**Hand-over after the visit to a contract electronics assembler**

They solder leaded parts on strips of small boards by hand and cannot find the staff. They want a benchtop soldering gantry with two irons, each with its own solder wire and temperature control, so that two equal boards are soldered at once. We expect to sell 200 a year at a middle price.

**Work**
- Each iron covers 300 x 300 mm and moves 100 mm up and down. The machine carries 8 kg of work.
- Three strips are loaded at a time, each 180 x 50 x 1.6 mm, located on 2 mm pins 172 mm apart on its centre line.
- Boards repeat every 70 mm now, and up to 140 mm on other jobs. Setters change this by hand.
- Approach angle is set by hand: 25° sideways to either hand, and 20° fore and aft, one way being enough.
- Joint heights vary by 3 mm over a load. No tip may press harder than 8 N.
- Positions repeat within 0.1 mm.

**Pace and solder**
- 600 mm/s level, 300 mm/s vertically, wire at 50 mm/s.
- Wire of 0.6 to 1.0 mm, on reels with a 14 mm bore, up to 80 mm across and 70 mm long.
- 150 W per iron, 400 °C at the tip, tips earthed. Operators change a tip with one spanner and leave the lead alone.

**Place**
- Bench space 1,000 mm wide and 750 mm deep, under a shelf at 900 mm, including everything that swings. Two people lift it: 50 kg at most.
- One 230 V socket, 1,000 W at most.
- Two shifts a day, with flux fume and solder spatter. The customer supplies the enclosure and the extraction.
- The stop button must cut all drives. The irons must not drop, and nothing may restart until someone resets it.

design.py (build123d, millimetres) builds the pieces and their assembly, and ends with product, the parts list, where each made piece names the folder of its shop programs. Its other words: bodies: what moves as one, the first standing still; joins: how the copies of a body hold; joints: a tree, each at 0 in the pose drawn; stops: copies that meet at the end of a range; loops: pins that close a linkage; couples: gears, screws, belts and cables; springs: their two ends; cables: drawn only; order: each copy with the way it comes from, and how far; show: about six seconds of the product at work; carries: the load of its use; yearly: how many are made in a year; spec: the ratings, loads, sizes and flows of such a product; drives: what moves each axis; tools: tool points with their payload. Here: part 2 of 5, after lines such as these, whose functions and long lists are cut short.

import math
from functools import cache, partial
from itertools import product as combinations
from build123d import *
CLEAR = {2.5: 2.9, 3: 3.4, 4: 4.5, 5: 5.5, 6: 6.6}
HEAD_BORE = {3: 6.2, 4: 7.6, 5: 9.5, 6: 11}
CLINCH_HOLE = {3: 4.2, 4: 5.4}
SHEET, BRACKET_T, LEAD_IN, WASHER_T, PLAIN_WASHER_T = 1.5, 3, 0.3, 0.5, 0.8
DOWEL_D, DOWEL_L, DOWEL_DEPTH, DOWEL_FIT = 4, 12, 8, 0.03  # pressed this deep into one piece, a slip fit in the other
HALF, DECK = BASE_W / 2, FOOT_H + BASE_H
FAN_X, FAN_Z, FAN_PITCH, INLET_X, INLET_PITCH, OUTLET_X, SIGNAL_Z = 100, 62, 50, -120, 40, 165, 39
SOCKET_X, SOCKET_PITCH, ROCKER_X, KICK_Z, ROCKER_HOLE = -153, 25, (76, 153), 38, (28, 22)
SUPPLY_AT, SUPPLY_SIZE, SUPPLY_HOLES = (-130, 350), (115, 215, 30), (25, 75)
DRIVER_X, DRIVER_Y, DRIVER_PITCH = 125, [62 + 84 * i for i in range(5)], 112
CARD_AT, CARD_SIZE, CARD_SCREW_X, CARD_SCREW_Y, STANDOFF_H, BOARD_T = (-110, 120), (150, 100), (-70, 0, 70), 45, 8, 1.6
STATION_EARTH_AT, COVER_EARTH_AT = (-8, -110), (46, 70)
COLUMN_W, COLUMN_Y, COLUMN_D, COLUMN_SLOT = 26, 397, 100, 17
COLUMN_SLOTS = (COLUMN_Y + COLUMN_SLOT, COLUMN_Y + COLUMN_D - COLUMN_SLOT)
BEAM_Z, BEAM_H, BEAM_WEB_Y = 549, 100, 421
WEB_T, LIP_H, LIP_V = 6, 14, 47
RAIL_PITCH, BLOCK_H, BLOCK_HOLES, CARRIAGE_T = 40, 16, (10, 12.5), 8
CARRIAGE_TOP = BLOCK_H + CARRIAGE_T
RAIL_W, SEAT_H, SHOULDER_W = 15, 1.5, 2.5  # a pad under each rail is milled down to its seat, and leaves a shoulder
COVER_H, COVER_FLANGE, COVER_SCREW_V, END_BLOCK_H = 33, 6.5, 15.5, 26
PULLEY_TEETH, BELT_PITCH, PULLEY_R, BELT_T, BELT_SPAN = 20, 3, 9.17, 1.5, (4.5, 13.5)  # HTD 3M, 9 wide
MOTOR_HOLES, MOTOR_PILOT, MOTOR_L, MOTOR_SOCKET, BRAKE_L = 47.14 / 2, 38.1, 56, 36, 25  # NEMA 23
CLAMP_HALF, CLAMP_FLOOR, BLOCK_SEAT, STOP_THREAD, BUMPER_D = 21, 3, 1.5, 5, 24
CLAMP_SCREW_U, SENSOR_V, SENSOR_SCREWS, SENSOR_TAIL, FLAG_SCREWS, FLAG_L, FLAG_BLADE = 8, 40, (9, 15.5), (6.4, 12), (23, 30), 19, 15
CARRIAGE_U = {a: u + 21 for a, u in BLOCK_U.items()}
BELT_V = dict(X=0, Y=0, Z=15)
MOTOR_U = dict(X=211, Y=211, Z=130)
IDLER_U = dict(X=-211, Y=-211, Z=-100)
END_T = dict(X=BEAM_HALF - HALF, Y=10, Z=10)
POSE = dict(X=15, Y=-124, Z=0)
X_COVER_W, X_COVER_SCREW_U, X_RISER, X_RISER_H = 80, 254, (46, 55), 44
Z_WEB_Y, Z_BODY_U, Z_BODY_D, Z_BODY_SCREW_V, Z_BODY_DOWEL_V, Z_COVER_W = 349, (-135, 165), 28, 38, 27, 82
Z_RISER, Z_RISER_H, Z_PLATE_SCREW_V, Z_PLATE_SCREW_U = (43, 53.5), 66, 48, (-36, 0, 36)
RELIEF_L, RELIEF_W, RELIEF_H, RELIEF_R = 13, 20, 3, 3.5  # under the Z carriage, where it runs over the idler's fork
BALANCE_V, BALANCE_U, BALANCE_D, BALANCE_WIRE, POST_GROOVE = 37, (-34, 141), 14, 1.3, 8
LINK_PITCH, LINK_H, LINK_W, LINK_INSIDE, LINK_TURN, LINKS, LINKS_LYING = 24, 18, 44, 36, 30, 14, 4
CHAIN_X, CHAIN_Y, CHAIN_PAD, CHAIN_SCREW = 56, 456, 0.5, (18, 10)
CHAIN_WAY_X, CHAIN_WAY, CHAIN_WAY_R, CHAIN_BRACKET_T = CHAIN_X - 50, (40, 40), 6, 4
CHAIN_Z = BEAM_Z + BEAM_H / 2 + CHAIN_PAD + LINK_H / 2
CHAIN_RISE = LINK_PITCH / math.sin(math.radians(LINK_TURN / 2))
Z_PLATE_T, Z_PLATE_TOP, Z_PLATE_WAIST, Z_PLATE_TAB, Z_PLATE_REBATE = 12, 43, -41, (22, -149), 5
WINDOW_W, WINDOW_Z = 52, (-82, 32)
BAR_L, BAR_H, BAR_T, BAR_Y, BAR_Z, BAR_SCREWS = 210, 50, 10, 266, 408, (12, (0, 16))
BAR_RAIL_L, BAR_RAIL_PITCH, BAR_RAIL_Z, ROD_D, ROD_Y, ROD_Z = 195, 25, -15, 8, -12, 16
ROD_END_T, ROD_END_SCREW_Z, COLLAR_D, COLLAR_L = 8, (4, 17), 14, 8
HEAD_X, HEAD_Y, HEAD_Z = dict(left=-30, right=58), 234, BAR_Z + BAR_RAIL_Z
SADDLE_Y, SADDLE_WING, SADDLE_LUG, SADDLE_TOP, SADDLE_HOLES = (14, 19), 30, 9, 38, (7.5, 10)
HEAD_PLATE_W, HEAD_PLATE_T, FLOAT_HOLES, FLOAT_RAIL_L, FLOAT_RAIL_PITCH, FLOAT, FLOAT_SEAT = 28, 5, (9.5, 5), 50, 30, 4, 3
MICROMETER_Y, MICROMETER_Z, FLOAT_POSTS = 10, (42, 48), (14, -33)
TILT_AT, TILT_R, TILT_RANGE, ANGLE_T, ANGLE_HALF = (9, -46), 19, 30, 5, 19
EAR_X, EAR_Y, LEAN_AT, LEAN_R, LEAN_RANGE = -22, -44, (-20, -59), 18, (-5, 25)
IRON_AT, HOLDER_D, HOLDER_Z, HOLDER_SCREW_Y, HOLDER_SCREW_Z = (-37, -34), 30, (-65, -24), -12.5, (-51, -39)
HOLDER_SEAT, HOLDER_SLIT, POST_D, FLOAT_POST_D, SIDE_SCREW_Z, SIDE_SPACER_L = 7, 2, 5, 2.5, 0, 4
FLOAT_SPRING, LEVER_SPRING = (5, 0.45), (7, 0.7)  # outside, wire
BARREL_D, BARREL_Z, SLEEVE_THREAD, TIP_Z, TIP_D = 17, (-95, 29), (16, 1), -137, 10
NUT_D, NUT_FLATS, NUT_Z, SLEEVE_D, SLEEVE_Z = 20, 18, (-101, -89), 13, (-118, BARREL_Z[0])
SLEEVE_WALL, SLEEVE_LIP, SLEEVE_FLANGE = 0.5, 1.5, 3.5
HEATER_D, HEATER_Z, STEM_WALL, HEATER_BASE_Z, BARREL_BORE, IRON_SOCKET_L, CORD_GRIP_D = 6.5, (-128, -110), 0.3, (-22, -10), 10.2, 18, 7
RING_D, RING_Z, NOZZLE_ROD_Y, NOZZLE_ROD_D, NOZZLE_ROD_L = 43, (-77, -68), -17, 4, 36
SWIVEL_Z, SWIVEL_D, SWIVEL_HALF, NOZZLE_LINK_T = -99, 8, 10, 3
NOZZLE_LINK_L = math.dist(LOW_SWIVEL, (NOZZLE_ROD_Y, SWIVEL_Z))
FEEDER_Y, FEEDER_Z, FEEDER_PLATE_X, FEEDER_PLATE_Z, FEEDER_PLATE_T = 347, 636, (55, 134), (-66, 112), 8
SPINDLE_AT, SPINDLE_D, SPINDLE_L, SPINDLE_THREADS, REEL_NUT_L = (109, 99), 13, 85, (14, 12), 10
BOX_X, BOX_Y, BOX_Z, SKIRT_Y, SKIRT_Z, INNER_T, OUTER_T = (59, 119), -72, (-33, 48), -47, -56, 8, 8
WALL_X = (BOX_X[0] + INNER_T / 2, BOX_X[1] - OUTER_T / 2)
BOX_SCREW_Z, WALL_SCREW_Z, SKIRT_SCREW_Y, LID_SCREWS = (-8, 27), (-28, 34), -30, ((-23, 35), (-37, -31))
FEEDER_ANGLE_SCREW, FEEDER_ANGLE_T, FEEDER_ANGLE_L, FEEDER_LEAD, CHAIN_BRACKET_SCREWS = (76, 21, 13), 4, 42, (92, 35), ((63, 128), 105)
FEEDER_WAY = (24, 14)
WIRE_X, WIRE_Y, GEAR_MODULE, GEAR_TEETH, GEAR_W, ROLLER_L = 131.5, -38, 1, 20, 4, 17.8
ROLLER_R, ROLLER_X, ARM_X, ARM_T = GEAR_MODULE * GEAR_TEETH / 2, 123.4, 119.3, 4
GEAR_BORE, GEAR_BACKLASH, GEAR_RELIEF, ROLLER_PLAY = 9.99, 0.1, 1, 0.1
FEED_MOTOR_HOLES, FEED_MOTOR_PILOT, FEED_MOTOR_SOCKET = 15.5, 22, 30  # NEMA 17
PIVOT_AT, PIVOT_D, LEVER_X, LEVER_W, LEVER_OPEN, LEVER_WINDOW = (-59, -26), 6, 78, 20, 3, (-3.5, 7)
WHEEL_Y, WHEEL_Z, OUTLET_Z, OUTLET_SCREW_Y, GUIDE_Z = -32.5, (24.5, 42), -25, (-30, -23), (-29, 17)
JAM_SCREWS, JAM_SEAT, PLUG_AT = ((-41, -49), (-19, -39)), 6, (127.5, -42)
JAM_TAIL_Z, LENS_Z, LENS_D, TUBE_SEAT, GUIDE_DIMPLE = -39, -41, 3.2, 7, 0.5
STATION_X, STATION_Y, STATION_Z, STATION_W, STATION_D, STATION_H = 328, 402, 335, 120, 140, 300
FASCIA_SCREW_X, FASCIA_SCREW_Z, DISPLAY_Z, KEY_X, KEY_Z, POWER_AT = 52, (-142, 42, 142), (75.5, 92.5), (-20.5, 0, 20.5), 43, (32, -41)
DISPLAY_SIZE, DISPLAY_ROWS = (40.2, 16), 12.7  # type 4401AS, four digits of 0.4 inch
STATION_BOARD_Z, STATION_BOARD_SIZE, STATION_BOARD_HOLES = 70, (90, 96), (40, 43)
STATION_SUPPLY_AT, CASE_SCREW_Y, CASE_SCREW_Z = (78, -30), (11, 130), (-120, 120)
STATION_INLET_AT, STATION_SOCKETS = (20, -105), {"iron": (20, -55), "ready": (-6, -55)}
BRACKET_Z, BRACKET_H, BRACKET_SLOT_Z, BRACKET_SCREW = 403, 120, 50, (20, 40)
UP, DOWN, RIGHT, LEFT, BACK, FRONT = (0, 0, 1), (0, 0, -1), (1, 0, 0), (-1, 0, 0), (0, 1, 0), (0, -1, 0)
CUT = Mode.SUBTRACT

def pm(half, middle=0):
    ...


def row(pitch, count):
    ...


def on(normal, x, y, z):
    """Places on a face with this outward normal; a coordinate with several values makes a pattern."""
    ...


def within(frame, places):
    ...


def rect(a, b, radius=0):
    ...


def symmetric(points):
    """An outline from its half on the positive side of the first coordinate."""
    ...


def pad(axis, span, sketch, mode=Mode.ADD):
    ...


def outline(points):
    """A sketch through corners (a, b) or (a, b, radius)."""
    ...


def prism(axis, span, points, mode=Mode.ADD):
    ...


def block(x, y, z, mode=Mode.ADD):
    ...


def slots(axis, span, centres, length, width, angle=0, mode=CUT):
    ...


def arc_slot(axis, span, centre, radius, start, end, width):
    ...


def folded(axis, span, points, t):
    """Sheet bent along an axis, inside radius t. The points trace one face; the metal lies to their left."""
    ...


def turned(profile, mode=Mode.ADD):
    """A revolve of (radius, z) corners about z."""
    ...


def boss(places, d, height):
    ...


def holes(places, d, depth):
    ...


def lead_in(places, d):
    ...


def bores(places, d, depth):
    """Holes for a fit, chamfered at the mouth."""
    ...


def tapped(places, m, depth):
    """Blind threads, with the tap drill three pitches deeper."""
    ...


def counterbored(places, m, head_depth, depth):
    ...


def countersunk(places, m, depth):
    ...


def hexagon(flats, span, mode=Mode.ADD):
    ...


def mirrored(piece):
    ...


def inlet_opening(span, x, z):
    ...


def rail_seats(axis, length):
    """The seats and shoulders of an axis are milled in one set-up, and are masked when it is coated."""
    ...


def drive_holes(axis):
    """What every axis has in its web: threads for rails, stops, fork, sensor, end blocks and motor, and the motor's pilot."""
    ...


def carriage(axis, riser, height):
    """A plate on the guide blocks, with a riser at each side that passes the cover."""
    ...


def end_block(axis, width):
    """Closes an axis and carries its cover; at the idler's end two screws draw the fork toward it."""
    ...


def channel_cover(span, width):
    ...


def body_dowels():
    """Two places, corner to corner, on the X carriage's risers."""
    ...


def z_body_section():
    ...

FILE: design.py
def make_z_body():
    ears = on(UP, pm(sum(X_RISER) / 2), pm(Z_BODY_SCREW_V), 0)
    with BuildPart() as p:
        pad("x", Z_BODY_U, z_body_section())
        rail_seats("Z", Z_BODY_U)
        prism("z", (-Z_BODY_D, 4 - Z_BODY_D), rect((MOTOR_U["Z"] - 32, Z_BODY_U[1] + 10), pm(44), 5.2), CUT)  # room for the motor
        drive_holes("Z")
        holes(ears, 9.5, WEB_T)
        holes(within(Pos(0, 0, 4 - Z_BODY_D), ears), CLEAR[5], 4)
        bores([place for u, v in body_dowels() for place in on(DOWN, v, -u, -Z_BODY_D)], DOWEL_D + DOWEL_FIT, 4)
        holes(on(UP, BALANCE_U[1], BALANCE_V, 0), 3, WEB_T)
        for side in 1, -1:
            holes(on((0, side, 0), pm(FEEDER_ANGLE_SCREW[2], FEEDER_Z - BEAM_Z), side * BEAM_H / 2, Z_WEB_Y - FEEDER_Y - FEEDER_ANGLE_SCREW[1]), 4, 6)
    return p.part


@cache
def make_z_end_block():
    with BuildPart() as p:
        end_block("Z", 2 * LIP_V - 0.6)
        tapped(on(UP, -END_T["Z"] / 2, pm(COVER_SCREW_V), COVER_H - SHEET), 3, 7)
    return p.part


def make_z_cover():
    with BuildPart() as p:
        channel_cover(Z_BODY_U, Z_COVER_W)
        holes(on(UP, (Z_BODY_U[0] + END_T["Z"] / 2, Z_BODY_U[1] - END_T["Z"] / 2), pm(COVER_SCREW_V), 0), CLEAR[3], SHEET)
    return p.part


def make_z_carriage():
    with BuildPart() as p:
        carriage("Z", Z_RISER, Z_RISER_H)
        prism("z", (BLOCK_H, BLOCK_H + RELIEF_H), rect(pm(RELIEF_L, -CARRIAGE_U["Z"]), pm(RELIEF_W / 2, BELT_V["Z"]), RELIEF_R), CUT)
        tapped(on(UP, Z_PLATE_SCREW_U, pm(Z_PLATE_SCREW_V), Z_RISER_H), 5, 12)
        holes(on(UP, BALANCE_U[0], BALANCE_V, CARRIAGE_TOP), 3, CARRIAGE_T)
    return p.part


def make_z_plate():
    half, (tab, bottom), bar = Z_RISER[1], Z_PLATE_TAB, BAR_Z - BEAM_Z
    with BuildPart() as p:
        prism("y", (0, Z_PLATE_T), symmetric([(half, Z_PLATE_TOP, 2), (half, Z_PLATE_WAIST, 2), (tab, bar + BAR_H / 2 - 2, 4), (tab, bottom, 2)]))
        slots("y", (0, Z_PLATE_T), [(0, sum(WINDOW_Z) / 2)], WINDOW_Z[1] - WINDOW_Z[0], WINDOW_W, 90)
        block(pm(half), (0, Z_PLATE_REBATE), (bottom, bar + BAR_H / 2), CUT)
        counterbored(on(FRONT, pm(Z_PLATE_SCREW_V), 0, Z_PLATE_SCREW_U), 5, 5.5, Z_PLATE_T)
        holes(on(FRONT, pm(BAR_SCREWS[0]), Z_PLATE_REBATE, [bar + z for z in BAR_SCREWS[1]]), CLEAR[4], Z_PLATE_T)
        holes(on(FRONT, pm(BAR_SCREWS[0]), 0, WINDOW_Z[0] - 18), 4, Z_PLATE_T)
    return p.part


BALANCE_L = BALANCE_U[1] - BALANCE_U[0] - POST_D - BALANCE_WIRE / 2


def make_balance_spring():
    return coil(BALANCE_D, BALANCE_WIRE, BALANCE_L)


def coil(outer, wire, length):
    with BuildPart() as p:
        turned(rect((outer / 2 - wire, outer / 2), (0, length)))
    return p.part


# ---------------------------------------------------------------- crossbar and heads

def make_crossbar():
    with BuildPart() as p:
        prism("y", (0, BAR_T), rect(pm(BAR_L / 2), pm(BAR_H / 2), 1))
        holes(on(FRONT, row(BAR_RAIL_PITCH, 8), 0, BAR_RAIL_Z), 3, BAR_T)
        holes(on(FRONT, pm(BAR_SCREWS[0]), 0, BAR_SCREWS[1]), 4, BAR_T)
        holes(on(FRONT, pm((BAR_L - ROD_END_T) / 2), 0, ROD_END_SCREW_Z), CLEAR[3], BAR_T)
    return p.part


def make_rod_end():
    with BuildPart() as p:
        prism("x", pm(ROD_END_T / 2), [(0, -1), (0, ROD_Z + 7), (ROD_Y - 8, ROD_Z + 7, 3), (ROD_Y - 8, ROD_Z - 5, 3), (ROD_Y + 2, -1, 2)])
        bores(on(RIGHT, ROD_END_T / 2, ROD_Y, ROD_Z), ROD_D + 0.02, ROD_END_T)
        holes(on(FRONT, 0, ROD_Y - 8, ROD_Z), 3, 8)
        tapped(on(BACK, 0, 0, ROD_END_SCREW_Z), 3, 4.6)
    return p.part


def pin_profile(d, length, edge=0.5):
    return [(0, 0), (d / 2 - edge, 0), (d / 2, edge), (d / 2, length - edge), (d / 2 - edge, length), (0, length)]


COLLAR_PROFILE = [(ROD_D / 2 + 0.015, 0), *pin_profile(COLLAR_D, COLLAR_L)[1:-1], (ROD_D / 2 + 0.015, COLLAR_L)]


def make_collar():
    with BuildPart() as p:
        turned(COLLAR_PROFILE)
        lead_in(on(UP, 0, 0, COLLAR_L), 2 * COLLAR_PROFILE[0][0])
        holes(on(RIGHT, COLLAR_D / 2, 0, COLLAR_L / 2), 3, COLLAR_D / 2)
    return p.part


def make_saddle():
    front, back = SADDLE_Y
    rod = (BAR_Y + ROD_Y - HEAD_Y, ROD_Z - BAR_RAIL_Z)
    with BuildPart() as p:
        prism("y", SADDLE_Y, symmetric([(SADDLE_WING, -42, 2), (SADDLE_WING, -19, 2), (14, -14, 5.5), (14, 17, 2), (SADDLE_LUG, 22, 5.5), (SADDLE_LUG, SADDLE_TOP)]))
        block(pm(SADDLE_LUG), (MICROMETER_Y - 3, rod[0] + 7), (FLOAT_RAIL_L / 2, SADDLE_TOP))
        bores(on(RIGHT, SADDLE_LUG, *rod), ROD_D + 0.3, 2 * SADDLE_LUG)
        countersunk(on(FRONT, pm(SADDLE_HOLES[0]), front, pm(SADDLE_HOLES[1])), 3, back - front)
        holes(on(FRONT, 0, front, pm(FLOAT_RAIL_PITCH / 2)) + on(FRONT, HEAD_PLATE_W / 2 + POST_GROOVE, front, FLOAT_POSTS[1]), 3, back - front)
    return p.part


def make_head_plate():
    """Floats on the small slide: its lug carries the micrometer head, and its foot meets the rail at the top of the float."""
    half, t, foot, bottom = HEAD_PLATE_W / 2, HEAD_PLATE_T, -FLOAT_RAIL_L / 2 - FLOAT, TILT_AT[1] - 9
    with BuildPart() as p:
        prism("y", (0, t), symmetric([(half, bottom, 4), (half, 30, 2), (7, 33, 3.2), (7, MICROMETER_Z[1])]))
        prism("y", (t, 12), symmetric([(half, bottom, 4), (half, foot)]))
        block(pm(7), (t, MICROMETER_Y + 7), MICROMETER_Z)
        counterbored(on(FRONT, pm(FLOAT_HOLES[0]), 0, pm(FLOAT_HOLES[1])), 3, FLOAT_SEAT, t)
        holes(on(FRONT, pm(FLOAT_HOLES[0]), 0, -21), 2.5, t)
        holes(on(FRONT, TILT_AT[0], 0, TILT_AT[1]), 4, 12)
        holes(on(FRONT, TILT_AT[0] - TILT_R, 0, TILT_AT[1]), 3, 12)
        bores(on(UP, 0, MICROMETER_Y, MICROMETER_Z[1]), 6.02, MICROMETER_Z[1] - MICROMETER_Z[0])
        holes(on(RIGHT, 7, MICROMETER_Y, sum(MICROMETER_Z) / 2), 3, 7)
        tapped(on(RIGHT, half, t / 2, FLOAT_POSTS[0]) + on(LEFT, -half, t / 2, SIDE_SCREW_Z), 3, 6)
    return p.part


def slot_lead(radius):
    """The angle by which a slot's end lies short of the range, as an M3 screw has play in it."""
    return math.degrees((CLEAR[3] - 3) / 2 / radius)


def make_angle_plate():
    x, z = TILT_AT
    ear = (EAR_X, EAR_X + ANGLE_T)
    with BuildPart() as p:
        prism("y", (-ANGLE_T, 0), [(EAR_X, z - ANGLE_HALF), (0, z - ANGLE_HALF, 4), (x + 6, z - 7, 3), (x + 6, z + 7, 3), (0, z + ANGLE_HALF, 4), (EAR_X, z + ANGLE_HALF)])
        prism("x", ear, [(0, z - ANGLE_HALF), (EAR_Y, z - ANGLE_HALF, 5), (EAR_Y, z + ANGLE_HALF, 5), (0, z + ANGLE_HALF)])
        holes(on(FRONT, x, -ANGLE_T, z), 4.2, ANGLE_T)
        holes(on(FRONT, x, -ANGLE_T, z), 9.5, 2.5)
        arc_slot("y", (-ANGLE_T, 0), TILT_AT, TILT_R, 180 - TILT_RANGE + slot_lead(TILT_R), 180 + TILT_RANGE - slot_lead(TILT_R), CLEAR[3])
        holes(on(RIGHT, ear[1], *LEAN_AT), 3.2, ANGLE_T)
        arc_slot("x", ear, LEAN_AT, LEAN_R, 90 + LEAN_RANGE[0] + slot_lead(LEAN_R), 90 + LEAN_RANGE[1] - slot_lead(LEAN_R), CLEAR[3])
    return p.part


def make_iron_holder():
    """A split clamp about the iron's axis, with a flat side that lies on the angle plate's ear."""
    r, lug = HOLDER_D / 2, LEAN_AT[0] - IRON_AT[1]
    seats = on(LEFT, -HOLDER_SEAT, HOLDER_SCREW_Y, HOLDER_SCREW_Z)
    with BuildPart() as p:
        with BuildSketch(Plane.XY.offset(HOLDER_Z[0])):
            with BuildLine():
                heel, left, right = [(r * math.cos(math.radians(angle)), r * math.sin(math.radians(angle))) for angle in (115, 215, 325)]
                Polyline((r, 0), (r, lug + 5), (4, lug + 5), heel)
                RadiusArc(heel, left, -r)
                Polyline(left, (-6, -17), (6, -17), right)
                RadiusArc(right, (r, 0), -r)
            make_face()
        extrude(amount=HOLDER_Z[1] - HOLDER_Z[0])
        holes(on(UP, 0, 0, HOLDER_Z[1]), BARREL_D + 0.02, HOLDER_Z[1] - HOLDER_Z[0])
        block(pm(HOLDER_SLIT / 2), (-17, 0), HOLDER_Z, CUT)
        holes(on(LEFT, -r, HOLDER_SCREW_Y, HOLDER_SCREW_Z), 6.4, r - HOLDER_SEAT)
        holes(seats, CLEAR[3], HOLDER_SEAT)
        holes(seats, 3, r + HOLDER_SEAT)
        tapped(on(RIGHT, EAR_X - IRON_AT[0], lug, (LEAN_AT[1], LEAN_AT[1] + LEAN_R)), 3, 8)
    return p.part


def barrel_profile():
    low, top, r, neck, bore, seat = *BARREL_Z, BARREL_D / 2 - 0.01, SLEEVE_THREAD[0] / 2, BARREL_BORE / 2, HEATER_BASE_Z[1]
    return [(bore, low), (neck - 0.6, low), (neck, low + 0.6), (neck, low + 8), (r, low + 8.5), (r, top - 2), (r - 2, top), (CORD_GRIP_D / 2, top), (CORD_GRIP_D / 2, seat), (bore, seat)]


def make_barrel():
    """The cold handle: only the heater's base touches its bore. Sliding it in the holder sets the tip's height coarsely."""
    with BuildPart() as p:
        turned(barrel_profile())
    return p.part


def sleeve_profile():
    (low, top), r, bore, flange = SLEEVE_Z, SLEEVE_D / 2, TIP_D / 2 + 0.05, (SLEEVE_THREAD[0] - SLEEVE_THREAD[1]) / 2 - 0.1
    return [(bore, low), (r, low), (r, top - SLEEVE_FLANGE), (flange, top - SLEEVE_FLANGE), (flange, top), (r - SLEEVE_WALL, top), (r - SLEEVE_WALL, low + SLEEVE_LIP), (bore, low + SLEEVE_LIP)]


def make_tip_sleeve():
    """Its flange seats on the barrel, and its lip holds the tip against the sprung heater.
    The thin stainless wall is the heat break: with the heater's stem it passes about 10 W, and the holder stays near 55 C."""
    with BuildPart() as p:
        turned(sleeve_profile())
    return p.part


def nut_profile():
    (low, top), r, bore, thread, seat = NUT_Z, NUT_D / 2, SLEEVE_D / 2 + 0.05, SLEEVE_THREAD[0] / 2, SLEEVE_Z[1] - SLEEVE_FLANGE
    core = thread - SLEEVE_THREAD[1] / 2
    return [(bore, low), (r - 2, low), (r, low + 2), (r, top - 0.5), (r - 0.5, top), (thread, top), (thread, top - 7), (core, top - 7), (core, seat), (bore, seat)]


def make_sleeve_nut():
    """Screws on the barrel, at the sleeve's cool end."""
    low, top = NUT_Z
    with BuildPart() as p:
        turned(nut_profile())
        with PolarLocations(NUT_FLATS / 2, 6):
            with Locations((0, 0, low)):
                Box(3, NUT_D, top - low - 4, align=(Align.MIN, Align.CENTER, Align.MIN), mode=CUT)
    return p.part


def make_nozzle_ring():
    low, top = RING_Z
    with BuildPart() as p:
        turned(rect((BARREL_D / 2 + 0.01, RING_D / 2), RING_Z))
        lead_in(on(DOWN, 0, 0, low), BARREL_D + 0.02)
        bores(on(DOWN, 0, NOZZLE_ROD_Y, low), NOZZLE_ROD_D + 0.02, top - low)
        holes(on(RIGHT, RING_D / 2, 0, (low + top) / 2) + on(LEFT, -RING_D / 2, 0, (low + top) / 2), 3, RING_D / 2)
        holes(on(FRONT, 0, -RING_D / 2, (low + top) / 2), 2.5, RING_D / 2 + NOZZLE_ROD_Y)
    return p.part


def make_swivel():
    """A screw in one end grips what passes through it; a screw in the other holds it on the link."""
    with BuildPart() as p:
        turned(pin_profile(SWIVEL_D, 2 * SWIVEL_HALF, 0.4))
        holes(on(UP, 0, 0, 2 * SWIVEL_HALF), 3, 2 * SWIVEL_HALF)
        holes(on(RIGHT, SWIVEL_D / 2, 0, SWIVEL_HALF), NOZZLE_ROD_D + 0.03, SWIVEL_D)
    return p.part


def make_nozzle_link():
    with BuildPart() as p:
        slots("z", (0, NOZZLE_LINK_T), [(NOZZLE_LINK_L / 2, 0)], NOZZLE_LINK_L + 9, 9, mode=Mode.ADD)
        holes(on(UP, (0, NOZZLE_LINK_L), 0, NOZZLE_LINK_T), 3.2, NOZZLE_LINK_T)
    return p.part


FLOAT_HOOKS = (Vector(HEAD_PLATE_W / 2 + POST_GROOVE, HEAD_PLATE_T / 2 + 1.5, FLOAT_POSTS[1] + FLOAT_POST_D / 2), Vector(HEAD_PLATE_W / 2 + POST_GROOVE, HEAD_PLATE_T / 2 + 1.5, FLOAT_POSTS[0] - FLOAT_POST_D / 2))
FLOAT_SPRING_L = (FLOAT_HOOKS[1] - FLOAT_HOOKS[0]).length


def make_float_spring():
    return coil(*FLOAT_SPRING, FLOAT_SPRING_L)


# ---------------------------------------------------------------- feeders

def feeder_plate(side):
    t = FEEDER_PLATE_T
    prism("y", (0, t), rect([side * x for x in FEEDER_PLATE_X], FEEDER_PLATE_Z, 1))
    holes(on(FRONT, [side * x for x in WALL_X], 0, WALL_SCREW_Z) + on(FRONT, side * PLUG_AT[0], 0, pm(8, PLUG_AT[1])), CLEAR[3], t)
    countersunk(on(BACK, side * SPINDLE_AT[0], t, SPINDLE_AT[1]), 5, t)
    holes(on(FRONT, side * PLUG_AT[0], 0, PLUG_AT[1]), 6.6, t)
    holes(on(FRONT, side * FEEDER_ANGLE_SCREW[0], 0, pm(FEEDER_ANGLE_SCREW[2])), 4, t)
    slots("y", (0, t), [(side * FEEDER_LEAD[0], FEEDER_LEAD[1])], *FEEDER_WAY)


def make_left_feeder_plate():
    with BuildPart() as p:
        feeder_plate(-1)
    return p.part


def make_right_feeder_plate():
    with BuildPart() as p:
        feeder_plate(1)
        counterbored(on(FRONT, CHAIN_BRACKET_SCREWS[0], 0, CHAIN_BRACKET_SCREWS[1]), 4, 4.5, FEEDER_PLATE_T)
    return p.part


def feeder_angle_section():
    x, y, t = BEAM_H / 2, FEEDER_PLATE_T, FEEDER_ANGLE_T
    return outline([(x, y), (x + 35, y), (x + 35, y + t), (x + t, y + t), (x + t, y + 20), (x, y + 20)])


def make_feeder_angle():
    x, y, z = FEEDER_ANGLE_SCREW
    with BuildPart() as p:
        pad("z", pm(FEEDER_ANGLE_L / 2), feeder_angle_section())
        holes(on(BACK, x, FEEDER_PLATE_T + FEEDER_ANGLE_T, pm(z)) + on(RIGHT, BEAM_H / 2 + FEEDER_ANGLE_T, y, pm(z)), CLEAR[4], FEEDER_ANGLE_T)
    return p.part


def feeder_wall(t, pivot):
    front, top, step, bottom = BOX_Y + SHEET, BOX_Z[1] - SHEET, SKIRT_Y + SHEET, SKIRT_Z + SHEET
    prism("x", pm(t / 2), [(0, top), (front, top, 2), (front, BOX_Z[0]), (step, BOX_Z[0]), (step, bottom, 2), (0, bottom)])
    bores(on(RIGHT, t / 2, *PIVOT_AT), pivot, t)
    tapped(on(FRONT, 0, front, BOX_SCREW_Z) + on(DOWN, 0, SKIRT_SCREW_Y, bottom), 3, 5.5)
    tapped(on(BACK, 0, 0, WALL_SCREW_Z), 3, 9)


def make_inner_wall():
    with BuildPart() as p:
        feeder_wall(INNER_T, PIVOT_D + 0.1)
        prism("x", pm(INNER_T / 2), rect((-40, -16), (-22, 26), 4), CUT)
        holes([s for y, z in LID_SCREWS for s in on(RIGHT, INNER_T / 2, y, z)], 3, INNER_T)
    return p.part


def make_outer_wall():
    face, motor = OUTER_T / 2, WIRE_Y + ROLLER_R
    with BuildPart() as p:
        feeder_wall(OUTER_T, PIVOT_D + 0.02)
        holes(on(RIGHT, face, motor, 0), FEED_MOTOR_PILOT + 0.4, OUTER_T)
        holes(on(RIGHT, face, pm(FEED_MOTOR_HOLES, motor), pm(FEED_MOTOR_HOLES)) + on(RIGHT, face, OUTLET_SCREW_Y, OUTLET_Z), CLEAR[3], OUTER_T)
        holes(on(RIGHT, face, WHEEL_Y, WHEEL_Z) + [s for y, z in JAM_SCREWS for s in on(RIGHT, face, y, z)], 3, OUTER_T)
        holes(on(RIGHT, face, WIRE_Y - 0.5, WHEEL_Z), CLEAR[3], OUTER_T)
        holes(on(RIGHT, face, SKIRT_SCREW_Y, JAM_TAIL_Z), SENSOR_TAIL[0] + 0.6, OUTER_T)
    return p.part


@cache
def make_right_feeder_cover():
    with BuildPart() as p:
        folded("x", BOX_X, [(0, BOX_Z[1]), (BOX_Y, BOX_Z[1]), (BOX_Y, BOX_Z[0])], SHEET)
        prism("y", (BOX_Y, BOX_Y + SHEET), rect(pm(LEVER_W / 2 + 1, LEVER_X), [PIVOT_AT[1] + z for z in LEVER_WINDOW]), CUT)
        holes(on(FRONT, WALL_X, BOX_Y, BOX_SCREW_Z), CLEAR[3], SHEET)
        holes(on(FRONT, 107, BOX_Y, -23.5), 5.6, SHEET)
    return p.part


def make_left_feeder_cover():
    return mirrored(make_right_feeder_cover())


def make_feeder_skirt():
    middle = sum(BOX_X) / 2
    with BuildPart() as p:
        folded("x", [x - middle for x in BOX_X], [(SKIRT_Y, BOX_Z[0] - 0.3), (SKIRT_Y, SKIRT_Z), (0, SKIRT_Z)], SHEET)
        holes(on(DOWN, [x - middle for x in WALL_X], SKIRT_SCREW_Y, SKIRT_Z), CLEAR[3], SHEET)
    return p.part

def make_feeder_lid():
    with BuildPart() as p:
        prism("x", pm(SHEET / 2), rect((SKIRT_Y + 2, 0), (SKIRT_Z + 2, BOX_Z[1] - 1), 1))
        holes([s for y, z in LID_SCREWS for s in on(RIGHT, SHEET / 2, y, z)], CLEAR[3], SHEET)
    return p.part


SPINDLE_PROFILE = [(0, 0), (11, 0), (11, 2), (10, 3), (SPINDLE_D / 2 + 1.5, 3), (SPINDLE_D / 2, 6), (SPINDLE_D / 2, SPINDLE_L - 0.5), (SPINDLE_D / 2 - 0.5, SPINDLE_L), (0, SPINDLE_L)]
REEL_NUT_PROFILE = [(CLEAR[4] / 2, 0), *pin_profile(16, REEL_NUT_L, 1)[1:-1], (HEAD_BORE[4] / 2, REEL_NUT_L), (HEAD_BORE[4] / 2, REEL_NUT_L - 4), (CLEAR[4] / 2, REEL_NUT_L - 4)]


def make_reel_spindle():
    with BuildPart() as p:
        turned(SPINDLE_PROFILE)
        tapped(on(DOWN, 0, 0, 0), 5, SPINDLE_THREADS[0])
        tapped(on(UP, 0, 0, SPINDLE_L), 4, SPINDLE_THREADS[1])
    return p.part


def make_reel_collar():
    with BuildPart() as p:
        turned(REEL_NUT_PROFILE)
    return p.part


def roller_profile():
    groove, r, hub, rim = WIRE_X - ROLLER_X, ROLLER_R, 6.5, (GEAR_W + GEAR_RELIEF, 11.8)
    return [(2.51, 0), (4.6, 0), (5.01, 0.4), (5.01, GEAR_W), (hub, GEAR_W), (hub, rim[0]), (r, rim[0]), (r, groove - 0.3), (r - 0.52, groove), (r, groove + 0.3), (r, rim[1]),
            (hub, rim[1]), (hub, ROLLER_L - 0.5), (hub - 0.5, ROLLER_L), (2.51, ROLLER_L)]


def make_feed_roller():
    """The gear's seat is knurled; the step behind it keeps the other roller's gear off the rim, whatever the end play."""
    with BuildPart() as p:
        turned(roller_profile())
        lead_in(on(DOWN, 0, 0, 0), 2 * roller_profile()[0][0])
        holes(on(RIGHT, 6.5, 0, ROLLER_L - 2.8), 3, 6.5)
    return p.part


def make_feed_gear():
    pitch = ROLLER_R
    base, tip, root = pitch * math.cos(math.radians(20)), pitch + GEAR_MODULE, pitch - 1.25 * GEAR_MODULE

    def flank(tooth, side, r):
        roll = [math.acos(min(base / radius, 1)) for radius in (pitch, r)]
        half = (math.pi * GEAR_MODULE / 2 - GEAR_BACKLASH) / (2 * pitch) + math.tan(roll[0]) - roll[0] - math.tan(roll[1]) + roll[1]
        angle = 2 * math.pi * tooth / GEAR_TEETH + side * half
        return r * math.cos(angle), r * math.sin(angle)

    with BuildPart() as p:
        with BuildSketch():
            with BuildLine():
                for k in range(GEAR_TEETH):
                    ThreePointArc(*[flank(k, -1, r) for r in (base, pitch + 0.2, tip)])
                    Line(flank(k, -1, tip), flank(k, 1, tip))
                    ThreePointArc(*[flank(k, 1, r) for r in (tip, pitch + 0.2, base)])
                    Polyline(flank(k, 1, base), flank(k, 1, root), flank(k + 1, -1, root), flank(k + 1, -1, base))
            make_face()
        extrude(amount=GEAR_W)
        bores(on(UP, 0, 0, GEAR_W), GEAR_BORE, GEAR_W)
    return p.part


PINCH_AT = (WIRE_Y - ROLLER_R - PIVOT_AT[0], -PIVOT_AT[1])
PIVOT_L = ARM_X + ARM_T - BOX_X[0]


def make_pinch_arm():
    with BuildPart() as p:
        slots("x", pm(ARM_T / 2), [(PINCH_AT[0] / 2, PINCH_AT[1] / 2)], math.hypot(*PINCH_AT) + 12, 12, math.degrees(math.atan2(PINCH_AT[1], PINCH_AT[0])), Mode.ADD)
        bores(on(LEFT, -ARM_T / 2, 0, 0), PIVOT_D - 0.03, ARM_T)
        holes(on(RIGHT, ARM_T / 2, *PINCH_AT), 3, ARM_T)
        holes(on(DOWN, 0, 0, -6), 2, 11.5)
    return p.part


def make_pivot_shaft():
    with BuildPart() as p:
        turned(pin_profile(PIVOT_D - 0.01, PIVOT_L))
        holes(on(BACK, 0, PIVOT_D / 2, (LEVER_X - BOX_X[0], PIVOT_L - ARM_T / 2)), 2, PIVOT_D)
    return p.part


LEVER_SEAT, LEVER_SPRING_Z, LEVER_NOSE_Z = 5, 26, (34, 38)
LEVER_POCKET_D = LEVER_SPRING[0] + 0.3  # has a flat floor, and holds the spring straight


def make_thumb_lever():
    """Its nose meets the cover when the rollers stand 1.4 apart: the thickest wire is free, and the gears are still 0.6 in mesh.
    As it opens, the pinch roller turns a few degrees on its axle and so keeps its teeth clear."""
    (under, top), angle = LEVER_NOSE_Z, math.radians(LEVER_OPEN)
    nose = (BOX_Y + SHEET - PIVOT_AT[0] + top * math.sin(angle)) / math.cos(angle)
    with BuildPart() as p:
        prism("x", pm(LEVER_W / 2), [(-21, 0, 1), (-9, 0, 3.2), (-5, -5.5, 2), (8, -5.5, 2), (8, top, 2), (nose, top), (nose, under), (2, under, 3.2), (2, 6, 3.2), (-21, 6, 2)])
        bores(on(RIGHT, LEVER_W / 2, 0, 0), PIVOT_D + 0.02, LEVER_W)
        holes(on(DOWN, 0, 0, -5.5), 2, 10)
        holes(on(FRONT, 0, 2, LEVER_SPRING_Z), LEVER_POCKET_D, LEVER_SEAT - 2)
    return p.part


LEVER_SPRING_L = PIVOT_AT[0] + LEVER_SEAT - BOX_Y - SHEET


def make_lever_spring():
    return coil(*LEVER_SPRING, LEVER_SPRING_L)


def make_outlet_block():
    """Carries the outlet guide, and shuts the pinch arm in."""
    wire = WIRE_X - BOX_X[1]
    with BuildPart() as p:
        prism("z", pm(8), [(0, -19), (0, -39), (4.7, -39, 3.2), (4.7, BOX_Y + 3), (20, BOX_Y + 3, 1), (20, -19, 1)])
        bores(on(UP, wire, WIRE_Y, 8), 6.02, 16)
        holes(on(RIGHT, 20, WIRE_Y, 0), 3, 20 - wire)
        tapped(on(LEFT, 0, OUTLET_SCREW_Y, 0), 3, 5.5)
    return p.part


GUIDE_R, GUIDE_MOUTH, GUIDE_BORES = 2.99, 4.6, (1.8, 2.5)
GUIDE_PROFILE = [(2, GUIDE_Z[0]), (2.6, GUIDE_Z[0]), (GUIDE_R, GUIDE_Z[0] + 0.4), (GUIDE_R, 8), (3.5, 8), (3.5, 11), (2.8, GUIDE_Z[1]), (GUIDE_MOUTH / 2, GUIDE_Z[1]),
                 (GUIDE_BORES[0] / 2, GUIDE_Z[1] - (GUIDE_MOUTH - GUIDE_BORES[0]) / 2), (GUIDE_BORES[0] / 2, 0), (GUIDE_BORES[1] / 2, 0), (GUIDE_BORES[1] / 2, GUIDE_Z[0] + TUBE_SEAT + 2),
                 (1.65, GUIDE_Z[0] + TUBE_SEAT + 2), (1.65, GUIDE_Z[0] + TUBE_SEAT), (2, GUIDE_Z[0] + TUBE_SEAT)]


def make_outlet_guide():
    """A funnel takes the wire from the rollers, a window shows it bare to the sensor, and the 4 mm tube screws into the M4 thread below.
    The thumb screw's point sits in a dimple, which holds the window toward the sensor."""
    with BuildPart() as p:
        turned(GUIDE_PROFILE)
        holes(on(LEFT, -GUIDE_R, 0, LENS_Z - OUTLET_Z), LENS_D, 2 * GUIDE_R)
        holes(on(RIGHT, GUIDE_R, 0, 0), 3.2, GUIDE_DIMPLE)
    return p.part


def make_chain_bracket():
    t, (left, right), back, shelf = CHAIN_BRACKET_T, FEEDER_PLATE_X, FEEDER_PLATE_T, CHAIN_Z + CHAIN_RISE + LINK_H / 2 + CHAIN_PAD - FEEDER_Z
    seat, end, top = pm(LINK_W / 2, CHAIN_Y - FEEDER_Y), CHAIN_X - POSE["X"], FEEDER_PLATE_Z[1]
    with BuildPart() as p:
        folded("x", (end - LINK_PITCH, right), [(back, top), (back, shelf), (seat[1], shelf)], t)
        prism("z", (shelf, top), [(0, 0), (left, 0), (left, seat[0] - 15, 6), (end - LINK_PITCH, seat[0]), (0, seat[0])], CUT)
        prism("z", (shelf, top), [(right, back + 3 * t), (right, seat[1]), (left + 15, seat[1])], CUT)
        holes(on(BACK, CHAIN_BRACKET_SCREWS[0], back + t, CHAIN_BRACKET_SCREWS[1]), CLEAR[4], t)
        holes(on(DOWN, end - CHAIN_SCREW[0], pm(CHAIN_SCREW[1], CHAIN_Y - FEEDER_Y), shelf), 3, t)
    return p.part


# ---------------------------------------------------------------- temperature stations

def panel_openings(span, margin):
    prism("y", span, rect(pm(21 + margin), (DISPLAY_Z[0] - 8.5 - margin, DISPLAY_Z[1] + 8.5 + margin), 0.5), CUT)
    prism("y", span, rect(pm(ROCKER_HOLE[1] / 2 + margin, POWER_AT[0]), pm(ROCKER_HOLE[0] / 2 + margin, POWER_AT[1])), CUT)
    holes(on(FRONT, KEY_X, span[0], KEY_Z), 12.6 + 2 * margin, span[1] - span[0])


def fascia_screws(y):
    return on(FRONT, pm(FASCIA_SCREW_X), y, FASCIA_SCREW_Z)


def make_fascia():
    with BuildPart() as p:
        prism("y", (0, SHEET), rect(pm(STATION_W / 2 - 1.5), pm(STATION_H / 2 - 1.5), 1))
        panel_openings((0, SHEET), 0)
        holes(fascia_screws(0), CLEAR[3], SHEET)
    return p.part


def station_supply_screws(x):
    return on(LEFT, x, pm(SUPPLY_HOLES[0], STATION_SUPPLY_AT[0]), pm(SUPPLY_HOLES[1], STATION_SUPPLY_AT[1]))


def bracket_screws(y):
    return on(BACK, pm(BRACKET_SCREW[0]), y, pm(BRACKET_SCREW[1], BRACKET_Z - STATION_Z))


def make_station_chassis():
    """Front, left side and back in one; two flanges at the right take the cover's screws."""
    left, right, front, back, top = -STATION_W / 2, STATION_W / 2 - SHEET, SHEET, STATION_D, STATION_H / 2 - SHEET - 0.2
    with BuildPart() as p:
        folded("z", pm(top), [(right - 4, back), (left, back), (left, front), (right - 4, front)], SHEET)
        folded("z", pm(top - 2), [(right, back - 16), (right, back), (right - 6, back)], SHEET)
        folded("z", pm(top - 2), [(right - 6, front), (right, front), (right, front + 16)], SHEET)
        panel_openings((front, front + SHEET), 2)
        slots("y", (back - SHEET, back), [(x + 8, z) for x in row(9, 8) for z in (-20, 130)], 22, 3.5, 90)
        holes(on(RIGHT, right, CASE_SCREW_Y, CASE_SCREW_Z), CLINCH_HOLE[3], SHEET)
        holes(fascia_screws(front) + on(FRONT, pm(STATION_BOARD_HOLES[0]), front, pm(STATION_BOARD_HOLES[1], STATION_BOARD_Z)), CLINCH_HOLE[3], SHEET)
        holes(on(FRONT, STATION_EARTH_AT[0], front, STATION_EARTH_AT[1]), 6, SHEET)
        holes(station_supply_screws(left), CLEAR[4], SHEET)
        holes(bracket_screws(back), CLINCH_HOLE[4], SHEET)
        inlet_opening((back - SHEET, back), *STATION_INLET_AT)
        holes([place for x, z in STATION_SOCKETS.values() for place in on(BACK, x, back, z)], 12.4, SHEET)
    return p.part


def make_station_cover():
    x, z = STATION_W / 2, STATION_H / 2
    with BuildPart() as p:
        folded("y", (SHEET, STATION_D), [(-x, -z), (x, -z), (x, z), (-x, z)], SHEET)
        slots("z", (-z, SHEET - z), [(5, STATION_D / 2 + y) for y in row(9, 10)], 60, 3.5)
        holes(on(RIGHT, x, CASE_SCREW_Y, CASE_SCREW_Z), CLEAR[3], SHEET)
        holes(on(DOWN, *COVER_EARTH_AT, -z), 4, SHEET)
    return p.part


def make_station_bracket():
    t, back = BRACKET_T, STATION_Y + STATION_D + BRACKET_T
    with BuildPart() as p:
        folded("z", pm(BRACKET_H / 2), [(STATION_X + BRACKET_SCREW[0] + 12 - HALF, back), (-t, back), (-t, COLUMN_Y + 5)], t)
        slots("x", (-t, 0), [(y + 3, z) for y in COLUMN_SLOTS for z in pm(BRACKET_SLOT_Z)], 20, CLEAR[4])
        holes(on(BACK, pm(BRACKET_SCREW[0], STATION_X - HALF), back, pm(BRACKET_SCREW[1])), CLEAR[4], t)
    return p.part


def make_station_board():
    with BuildPart() as p:
        prism("z", (0, BOARD_T), rect(pm(STATION_BOARD_SIZE[0] / 2), pm(STATION_BOARD_SIZE[1] / 2)))
        holes(on(UP, pm(STATION_BOARD_HOLES[0]), pm(STATION_BOARD_HOLES[1]), BOARD_T), 3.2, BOARD_T)
    return p.part


# ---------------------------------------------------------------- bought parts

CAP_HEAD = {2.5: (4.5, 2), 3: (5.5, 2.5), 4: (7, 3), 5: (8.5, 4), 6: (10, 5)}
BUTTON_HEAD = {3: (5.7, 1.65, 2), 4: (7.6, 2.2, 2.5)}
PINCH_THREAD, KNOB_THREAD, LUG_L, LUG_D, PLUG_L = 3.4, 6, 14, 3.6, 28
# Miniature guides: rail width, height, counterbore depth; block width, length, underside, top
GUIDES = {"MGN15C": (RAIL_W, 10, 4.5, 32, 42, 4, BLOCK_H), "MGN12C": (12, 8, 4.5, 27, 35, 3, 13), "MGW7C": (14, 5.2, 3.2, 25, 31, 1.9, 9)}


@cache
def make_screw(standard, m, length):
    r = m / 2
    shank = [(0, -length), (r - 0.12 * m, -length), (r, 0.12 * m - length)]
    with BuildPart() as p:
        if standard == "ISO4762":
            d, key = CAP_HEAD[m]
            turned([*shank, (r, 0), (d / 2, 0), (d / 2, 0.9 * m), (0.45 * d, m), (0, m)])
            hexagon(key, (0.45 * m, m), CUT)
        elif standard == "ISO7380":
            d, h, key = BUTTON_HEAD[m]
            turned([*shank, (r, 0), (d / 2, 0), (d / 2, 0.15 * h), (0.45 * d, 0.45 * h), (0.26 * d, h), (0, h)])
            hexagon(key, (0.35 * h, h), CUT)
        elif standard == "ISO10642":
            turned([*shank, (r, -0.62 * m), (1.12 * m, 0), (0, 0)])
            hexagon(0.62 * m, (-0.4 * m, 0), CUT)
        else:
            turned([*shank, (r, 0), (0, 0)])
            hexagon(r, (-0.5 * m, 0), CUT)
    return p.part


def make_earthing_screw(standard, m, length):
    """A screw whose captive toothed washer cuts through paint and anodising."""
    with BuildPart() as p:
        add(Pos(0, 0, WASHER_T) * make_screw(standard, m, length))
        turned(rect((0, m + 0.1), (0, WASHER_T)))
    return p.part


@cache
def make_round(*profile):
    with BuildPart() as p:
        turned(profile)
    return p.part


def make_ring(bore, outside, span):
    return make_round(*rect((bore / 2, outside / 2), span))


def make_dowel(d, length):
    return make_round(*pin_profile(d, length, d / 10))


def make_nut(m, flats, height):
    with BuildPart() as p:
        hexagon(flats, (0, height))
        holes(on(UP, 0, 0, height), m, height)
    return p.part


def make_grooved_pin(d, length, grooved):
    """The grooves throw up ridges that stand over the pin's size."""
    r, ridge = d / 2, d / 2 + 0.04
    return make_round((0, 0), (0.8 * r, 0), (ridge, 0.8), (ridge, grooved), (r, grooved + 0.1), (r, length - 0.3), (r - 0.3, length), (0, length))


def make_grommet(size, radius, wall):
    """A channel that lines the edge of a cable way."""
    def ring(by):
        return outline(rect(pm(size[0] / 2 + by), pm(size[1] / 2 + by), radius + by))

    with BuildPart() as p:
        pad("z", (-wall - 0.8, 0.8), ring(1.6))
        pad("z", (-wall, 0), ring(2), CUT)
        pad("z", (-wall, 0), ring(0))
        pad("z", (-wall - 0.8, 0.8), ring(-0.8), CUT)
    return p.part


def rail_outline(kind, play=0):
    w, h = GUIDES[kind][0] / 2 + play, GUIDES[kind][1]
    return symmetric([(w, 0), (w, 0.55 * h + play), (w - 1, 0.62 * h + play), (w - 1, 0.78 * h - play), (w, 0.85 * h - play), (w, h + play)])


def make_rail(kind, length, pitch, count):
    h, bore = GUIDES[kind][1:3]
    with BuildPart() as p:
        prism("x", pm(length / 2), rail_outline(kind))
        holes(on(UP, row(pitch, count), 0, h), 3.5, h)
        holes(on(UP, row(pitch, count), 0, h), 6, bore)
    return p.part


def make_guide_block(kind, pattern):
    w, length, low, top = GUIDES[kind][3:]
    with BuildPart() as p:
        prism("x", pm(length / 2), rect(pm(w / 2 - 0.3), (low, top - 0.5), 1))
        block(pm(pattern[0] + 3.5), pm(w / 2), (low, top))
        prism("x", pm(length / 2), rail_outline(kind, 0.03), CUT)
        holes(on(UP, pm(pattern[0]), pm(pattern[1]), top), 3, 4.6)
    return p.part


def spigot(d, height):
    turned([(0, 0), (d / 2, 0), *pin_profile(d, height)[3:]])


def keyed_socket(place, width, height, depth):
    """The hollow that takes a lead's plug, with a slot for its key."""
    with Locations(place):
        Box(width, height, depth, align=(Align.CENTER, Align.CENTER, Align.MAX), mode=CUT)
        Box(1, height / 2 + 0.6, depth, align=(Align.CENTER, Align.MIN, Align.MAX), mode=CUT)


def sensor_tail(place):
    """A sensor's socket, which stands through the wall that it is screwed to."""
    d, length = SENSOR_TAIL
    boss([place], d, length)
    keyed_socket(place * Pos(0, 0, length), 4.6, 2.4, 5)


def make_axis_motor(brake=False):
    with BuildPart() as p:
        prism("z", (-MOTOR_L, 0), rect(pm(28.2), pm(28.2), 4))
        for x, y in combinations((1, -1), (1, -1)):
            prism("z", (-MOTOR_L, -5), rect((x * 19, x * 36), (y * 19, y * 36), 4), CUT)
        spigot(MOTOR_PILOT, 1.6)
        holes(on(UP, pm(MOTOR_HOLES), pm(MOTOR_HOLES), 0), 4.6, 5)
        holes(on(UP, 0, 0, 1.6), 8.06, MOTOR_L - 2)
        keyed_socket(*on(RIGHT, 28.2, 0, -MOTOR_SOCKET), 16, 6, 7)
        if brake:
            turned([(0, -MOTOR_L), (26, -MOTOR_L), (26, -MOTOR_L - BRAKE_L, 2), (0, -MOTOR_L - BRAKE_L)])
    return p.part


def make_motor_shaft(d, inside, outside):
    with BuildPart() as p:
        turned([(0, -inside), (d / 2, -inside), (d / 2, outside - 0.5), (d / 2 - 0.5, outside), (0, outside)])
        block((d / 2 - 0.5, d), pm(d), (3, outside), CUT)
    return p.part


def make_feed_motor():
    with BuildPart() as p:
        prism("z", (-40, 0), symmetric([(17, -21), (21, -17), (21, 17), (17, 21)]))
        spigot(FEED_MOTOR_PILOT, 2)
        holes(on(UP, pm(FEED_MOTOR_HOLES), pm(FEED_MOTOR_HOLES), 0), 3, 4.6)
        holes(on(UP, 0, 0, 2), 5.06, 38)
        keyed_socket(*on(RIGHT, 21, 0, -FEED_MOTOR_SOCKET), 14, 5, 6)
    return p.part


def make_pulley():
    low, top = BELT_SPAN[0] - 0.2, BELT_SPAN[1] + 0.2
    with BuildPart() as p:
        turned([(4.01, -3.5), (8, -3.5), (8, 3.5), (12, 3.5), (12, low), (PULLEY_R, low), (PULLEY_R, top), (12, top), (12, 14.5), (4.01, 14.5)])
        with BuildSketch(Plane.XY.offset(low)):
            with PolarLocations(PULLEY_R - 0.3, PULLEY_TEETH):
                Circle(0.95)
        extrude(amount=top - low, mode=CUT)
        holes(on(RIGHT, 8, 0, 0), 3, 8)
    return p.part


def make_belt(axis):
    centres = MOTOR_U[axis] - IDLER_U[axis]
    with BuildPart() as p:
        with BuildSketch(Plane.XY.offset(BELT_SPAN[0])):
            SlotCenterToCenter(centres, 2 * (PULLEY_R + BELT_T))
            SlotCenterToCenter(centres, 2 * PULLEY_R, mode=CUT)
        extrude(amount=BELT_SPAN[1] - BELT_SPAN[0])
    return p.part


def make_home_sensor():
    with BuildPart() as p:
        block((-3.5, 19), pm(6.5), (0, 3))
        prism("x", pm(3.5), symmetric([(6.5, 3), (6.5, 14), (2.5, 14), (2.5, 6)]))
        holes(on(UP, SENSOR_SCREWS, 0, 3), 3.2, 3)
        sensor_tail(*on(DOWN, 0, 0, 0))
    return p.part


def make_bumper():
    """A steel post whose thick urethane collar stands at the height of the carriage's plate."""
    low, top, r = BLOCK_H + 0.5, CARRIAGE_TOP + 1.5, BUMPER_D / 2
    return make_round((0, -WEB_T), (STOP_THREAD / 2, -WEB_T), (STOP_THREAD / 2, 0), (6, 0), (6, 3), (4, 4), (4, low), (r, low, 1), (r, top, 1), (0, top))


def make_float_post():
    """Its head passes the float spring's hook."""
    r = FLOAT_POST_D / 2
    return make_round((0, -5), (1.5, -5), (1.5, 0), (POST_D / 2, 0), (POST_D / 2, 4), (r, 4.5), (r, 13), (1.8, 13), (1.8, 14), (0, 14))


def make_spring_post():
    with BuildPart() as p:
        turned([(0, -5), (1.5, -5), (1.5, 0), (POST_D / 2, 0), (POST_D / 2, 12.5), (3.2, 12.5), (3.2, 13.4), (0, 13.4)])
    return p.part


def make_link(end=None):
    """A link from its pins (at the origin) to its eyes. The two end links have a pad with screw holes in place of the two bars."""
    h, wide, inner = LINK_H / 2, LINK_W / 2, LINK_INSIDE / 2
    lap = (wide + inner) / 2
    with BuildPart() as p:
        for side in 1, -1:
            if end != "fixed":
                prism("y", sorted((side * inner, side * (lap - 0.1))), [(-h, -h, h - 0.5), (12, -h), (12, h), (-h, h, h - 0.5)])
                boss(on((0, side, 0), 0, side * inner, 0), 5, wide - inner)
            if end != "moving":
                prism("y", sorted((side * (lap + 0.1), side * wide)), [(12, -h), (LINK_PITCH + h, -h, h - 0.5), (LINK_PITCH + h, h, h - 0.5), (12, h)])
                holes(on((0, side, 0), LINK_PITCH, side * wide, 0), 5.3, wide - lap)
            block((0 if end == "fixed" else 10.5, LINK_PITCH if end == "moving" else 13.5), (side * inner, side * wide), pm(h))
        if end:
            middle = CHAIN_SCREW[0] if end == "moving" else LINK_PITCH - CHAIN_SCREW[0]
            block(pm(6, middle), pm(wide), (-h - CHAIN_PAD, 1.5 - h))
            holes(on(UP, middle, pm(CHAIN_SCREW[1]), 1.5 - h), CLEAR[3], 2)
        else:
            block((5, 19), pm(inner), (-h, 1.5 - h))
            block((7, 17), pm(inner), (h - 1.5, h))
    return p.part


def make_rocker_case():
    w, h = (size / 2 - 0.2 for size in ROCKER_HOLE)
    with BuildPart() as p:
        prism("z", (0, 2), rect(pm(16), pm(13.5), 1))
        block(pm(w), pm(h), (-20, 0))
        prism("y", pm(3), symmetric([(w, -7), (w + 0.7, -SHEET - 0.05), (w, -SHEET - 0.05)]))
        block(pm(10.7), pm(8.2), (-4, 2), CUT)
    return p.part


def make_rocker():
    with BuildPart() as p:
        prism("y", pm(8), [(-10.5, -4), (10.5, -4), (10.5, 7, 1), (0, 3.5, 12), (-10.5, 3, 1)])
    return p.part


def make_socket():
    with BuildPart() as p:
        prism("z", (-1, 0), rect(pm(15.5), pm(6.25), 1.5))
        prism("z", (0, 6), symmetric([(7.2, -4, 2), (8.6, 4, 2)]))
        prism("z", (-7.5, -1), rect(pm(9.5), pm(5.3), 2))
        prism("z", (-4, -1), rect(pm(15), pm(2.5), 2))
        holes(on(UP, pm(SOCKET_PITCH / 2), 0, 0), 2.5, 4)
        holes(on(UP, row(2.77, 5), 1.42, 6) + on(UP, row(2.77, 4), -1.42, 6), 1.2, 5)
    return p.part


def make_supply():
    w, length, h = SUPPLY_SIZE
    with BuildPart() as p:
        prism("x", pm(w / 2), [(-length / 2, 0), (length / 2, 0), (length / 2, h), (16 - length / 2, h), (16 - length / 2, 16), (-length / 2, 16)])
        slots("z", (h - 1, h), [(x, y) for x in row(12, 7) for y in (-35, 45)], 60, 4, 90)
        holes(on(DOWN, pm(SUPPLY_HOLES[0]), pm(SUPPLY_HOLES[1]), 0), 4, 5.5)
    return p.part


def make_driver():
    with BuildPart() as p:
        block(pm(59), pm(37.5), (0, 3))
        prism("y", pm(37.5), symmetric([(51, 3), (51, 24), (38, 24), (38, 34)]))
        for x in row(9, 7):
            block(pm(2.5, x), pm(37.5), (28, 34), CUT)
        holes(on(UP, pm(DRIVER_PITCH / 2), 0, 3), 4, 3)
    return p.part


def make_eared_box(pitch, width, height):
    with BuildPart() as p:
        prism("z", (0, 3), rect(pm(7), pm(pitch / 2 + 5), 3))
        prism("z", (0, height), rect(pm(width / 2), pm(pitch / 2 - 6), 1))
        holes(on(UP, 0, pm(pitch / 2), 3), 4, 3)
    return p.part


def make_fan():
    with BuildPart() as p:
        prism("z", (-15, 0), rect(pm(30), pm(30), 4))
        holes(on(UP, 0, 0, 0), 57, 15)
        holes(on(UP, pm(FAN_PITCH / 2), pm(FAN_PITCH / 2), 0), 4, 15)
        boss(on(UP, 0, 0, -15), 26, 13)
        block(pm(29), pm(1.5), (-15, -13))
        with Locations(*[Rot(0, 0, 360 * k / 7) * Pos(19, 0, -7) * Rot(35, 0, 0) for k in range(7)]):
            Box(15, 13, 1)
    return p.part


def make_inlet(plugged=False):
    with BuildPart() as p:
        prism("z", (0, 3), rect(pm(24), pm(26), 4))
        prism("z", (-38, 0), rect(pm(14), pm(23.5), 2))
        if plugged:
            prism("z", (3, PLUG_L - 8), symmetric([(13, -5, 2), (13, 9, 2), (8, 14, 2)]))
            boss(on(UP, 0, 0, PLUG_L - 8), 9, 8)
        else:
            prism("z", (-13, 3), symmetric([(12, -4), (12, 8), (7, 13)]), CUT)
        holes(on(UP, pm(INLET_PITCH / 2), 0, 3), CLEAR[3], 3)
    return p.part


def make_gland():
    with BuildPart() as p:
        turned([(3.25, -8), (6, -8), (6, 5.5), (8.3, 5.5), (8.3, 16), (6, 22), (3.25, 22)])
        hexagon(15, (0, 3.5))
        holes(on(UP, 0, 0, 3.5), 6.5, 3.5)
    return p.part


def make_panel_plug():
    return make_round((0, -12), (4.5, -12), (4.5, -9), (6, -9), (6, 0), (7.5, 0), (7.5, 2), (6, 2), (6, 4), (7.3, 4), (7.3, 11), (5.5, 11), (5.5, PLUG_L - 2), (4, PLUG_L), (0, PLUG_L))


def make_slot_strip():
    with BuildPart() as p:
        prism("y", (0, COLUMN_Y - 8), [(-d, s) for s, d in symmetric([(3.2, 0.4), (3.2, 3.05), (3.7, 3.05), (3, 5), (2.4, 5), (2.4, 1.2)])])
    return p.part


def make_display():
    with BuildPart() as p:
        block(pm(DISPLAY_SIZE[0] / 2), pm(DISPLAY_SIZE[1] / 2), (0, 9))
        for x in row(10, 4):
            prism("z", (8.7, 9), [(x - 3.4, -5.5), (x + 2.2, -5.5), (x + 3.4, 5.5), (x - 2.2, 5.5)], CUT)
            for y in pm(2.5):
                prism("z", (8.7, 9), [(x + a + 0.11 * (y + b), y + b) for a, b, _ in rect(pm(1.7), pm(1.9))])
    return p.part


def make_key():
    with BuildPart() as p:
        block(pm(6), pm(6), (0, 4))
        turned([(0, 4), (6, 4), (6, 11.5, 1.5), (0, 11.5)])
    return p.part


def make_jam_sensor(s):
    """Its lens looks out at the wire through the outlet guide's window; s is the side on which the wire runs."""
    with BuildPart() as p:
        prism("x", pm(4), rect((-44, -16), (-52, -36), 2.5))
        for y, z in JAM_SCREWS:
            holes(on((s, 0, 0), 4 * s, y, z), 3.2, 8)
            holes(on((s, 0, 0), 4 * s, y, z), 5.8, 8 - JAM_SEAT)
        holes(on((s, 0, 0), 4 * s, WIRE_Y, LENS_Z), LENS_D, 1)
        sensor_tail(*on((-s, 0, 0), -4 * s, SKIRT_SCREW_Y, JAM_TAIL_Z))
    return p.part


def make_lead_plug():
    with BuildPart() as p:
        with Locations((0, -8, 0)):
            Cylinder(5.5, 40)
        with Locations((0, -8, -14), (0, -8, 13)):
            Cylinder(6.5, 6)
        block(pm(5), (-7, 0), pm(11))
        holes(on(BACK, 0, 0, pm(8)), 3, 4.6)
    return p.part


def make_tip():
    (floor, top), r, collar, bore = HEATER_Z, TIP_D / 2, SLEEVE_Z[0] + SLEEVE_LIP, HEATER_D / 2 + 0.025
    return make_round((0, TIP_Z), (1.2, TIP_Z), (r, TIP_Z + 11), (r, collar), (r + 0.75, collar), (r + 0.75, collar + 2), (r - 0.5, collar + 2), (r - 0.5, top), (bore, top), (bore, floor - 0.3), (0, floor - 0.3))


def make_heater():
    """The element, which lies wholly inside the tip."""
    return make_round(*rect((0, HEATER_D / 2), HEATER_Z))


def make_heater_stem():
    """A thin tube from the element's collar up to a cold base, whose spring takes up its growth and whose keyed pins plug into the socket."""
    low, (base, seat), r = HEATER_Z[1], HEATER_BASE_Z, HEATER_D / 2
    with BuildPart() as p:
        turned([(0, low), (4.5, low), (4.5, low + 1), (r, low + 1), (r, base), (BARREL_BORE / 2 - 0.1, base), (BARREL_BORE / 2 - 0.1, seat), (2.4, seat), (2.4, seat + 7), (0, seat + 7)])
        turned(rect((0, r - STEM_WALL), (low, base)), CUT)
    return p.part


def make_iron_socket():
    low, r = HEATER_BASE_Z[1] + 0.5, CORD_GRIP_D / 2 + 0.04
    return make_round((2.45, low), (r - 0.3, low), (r, low + 0.5), (r, low + IRON_SOCKET_L), (0, low + IRON_SOCKET_L), (0, low + 7), (2.45, low + 7))


def make_earth_lug():
    with BuildPart() as p:
        slots("z", (0, WASHER_T), [(1, 0)], 10, 8, mode=Mode.ADD)
        block((4, LUG_L), pm(LUG_D / 2 - 0.3), (0, WASHER_T))
        boss(on(LEFT, LUG_L, 0, LUG_D / 2 + 0.1), LUG_D, 7)
        holes(on(UP, 0, 0, WASHER_T), 4.3, WASHER_T)
    return p.part
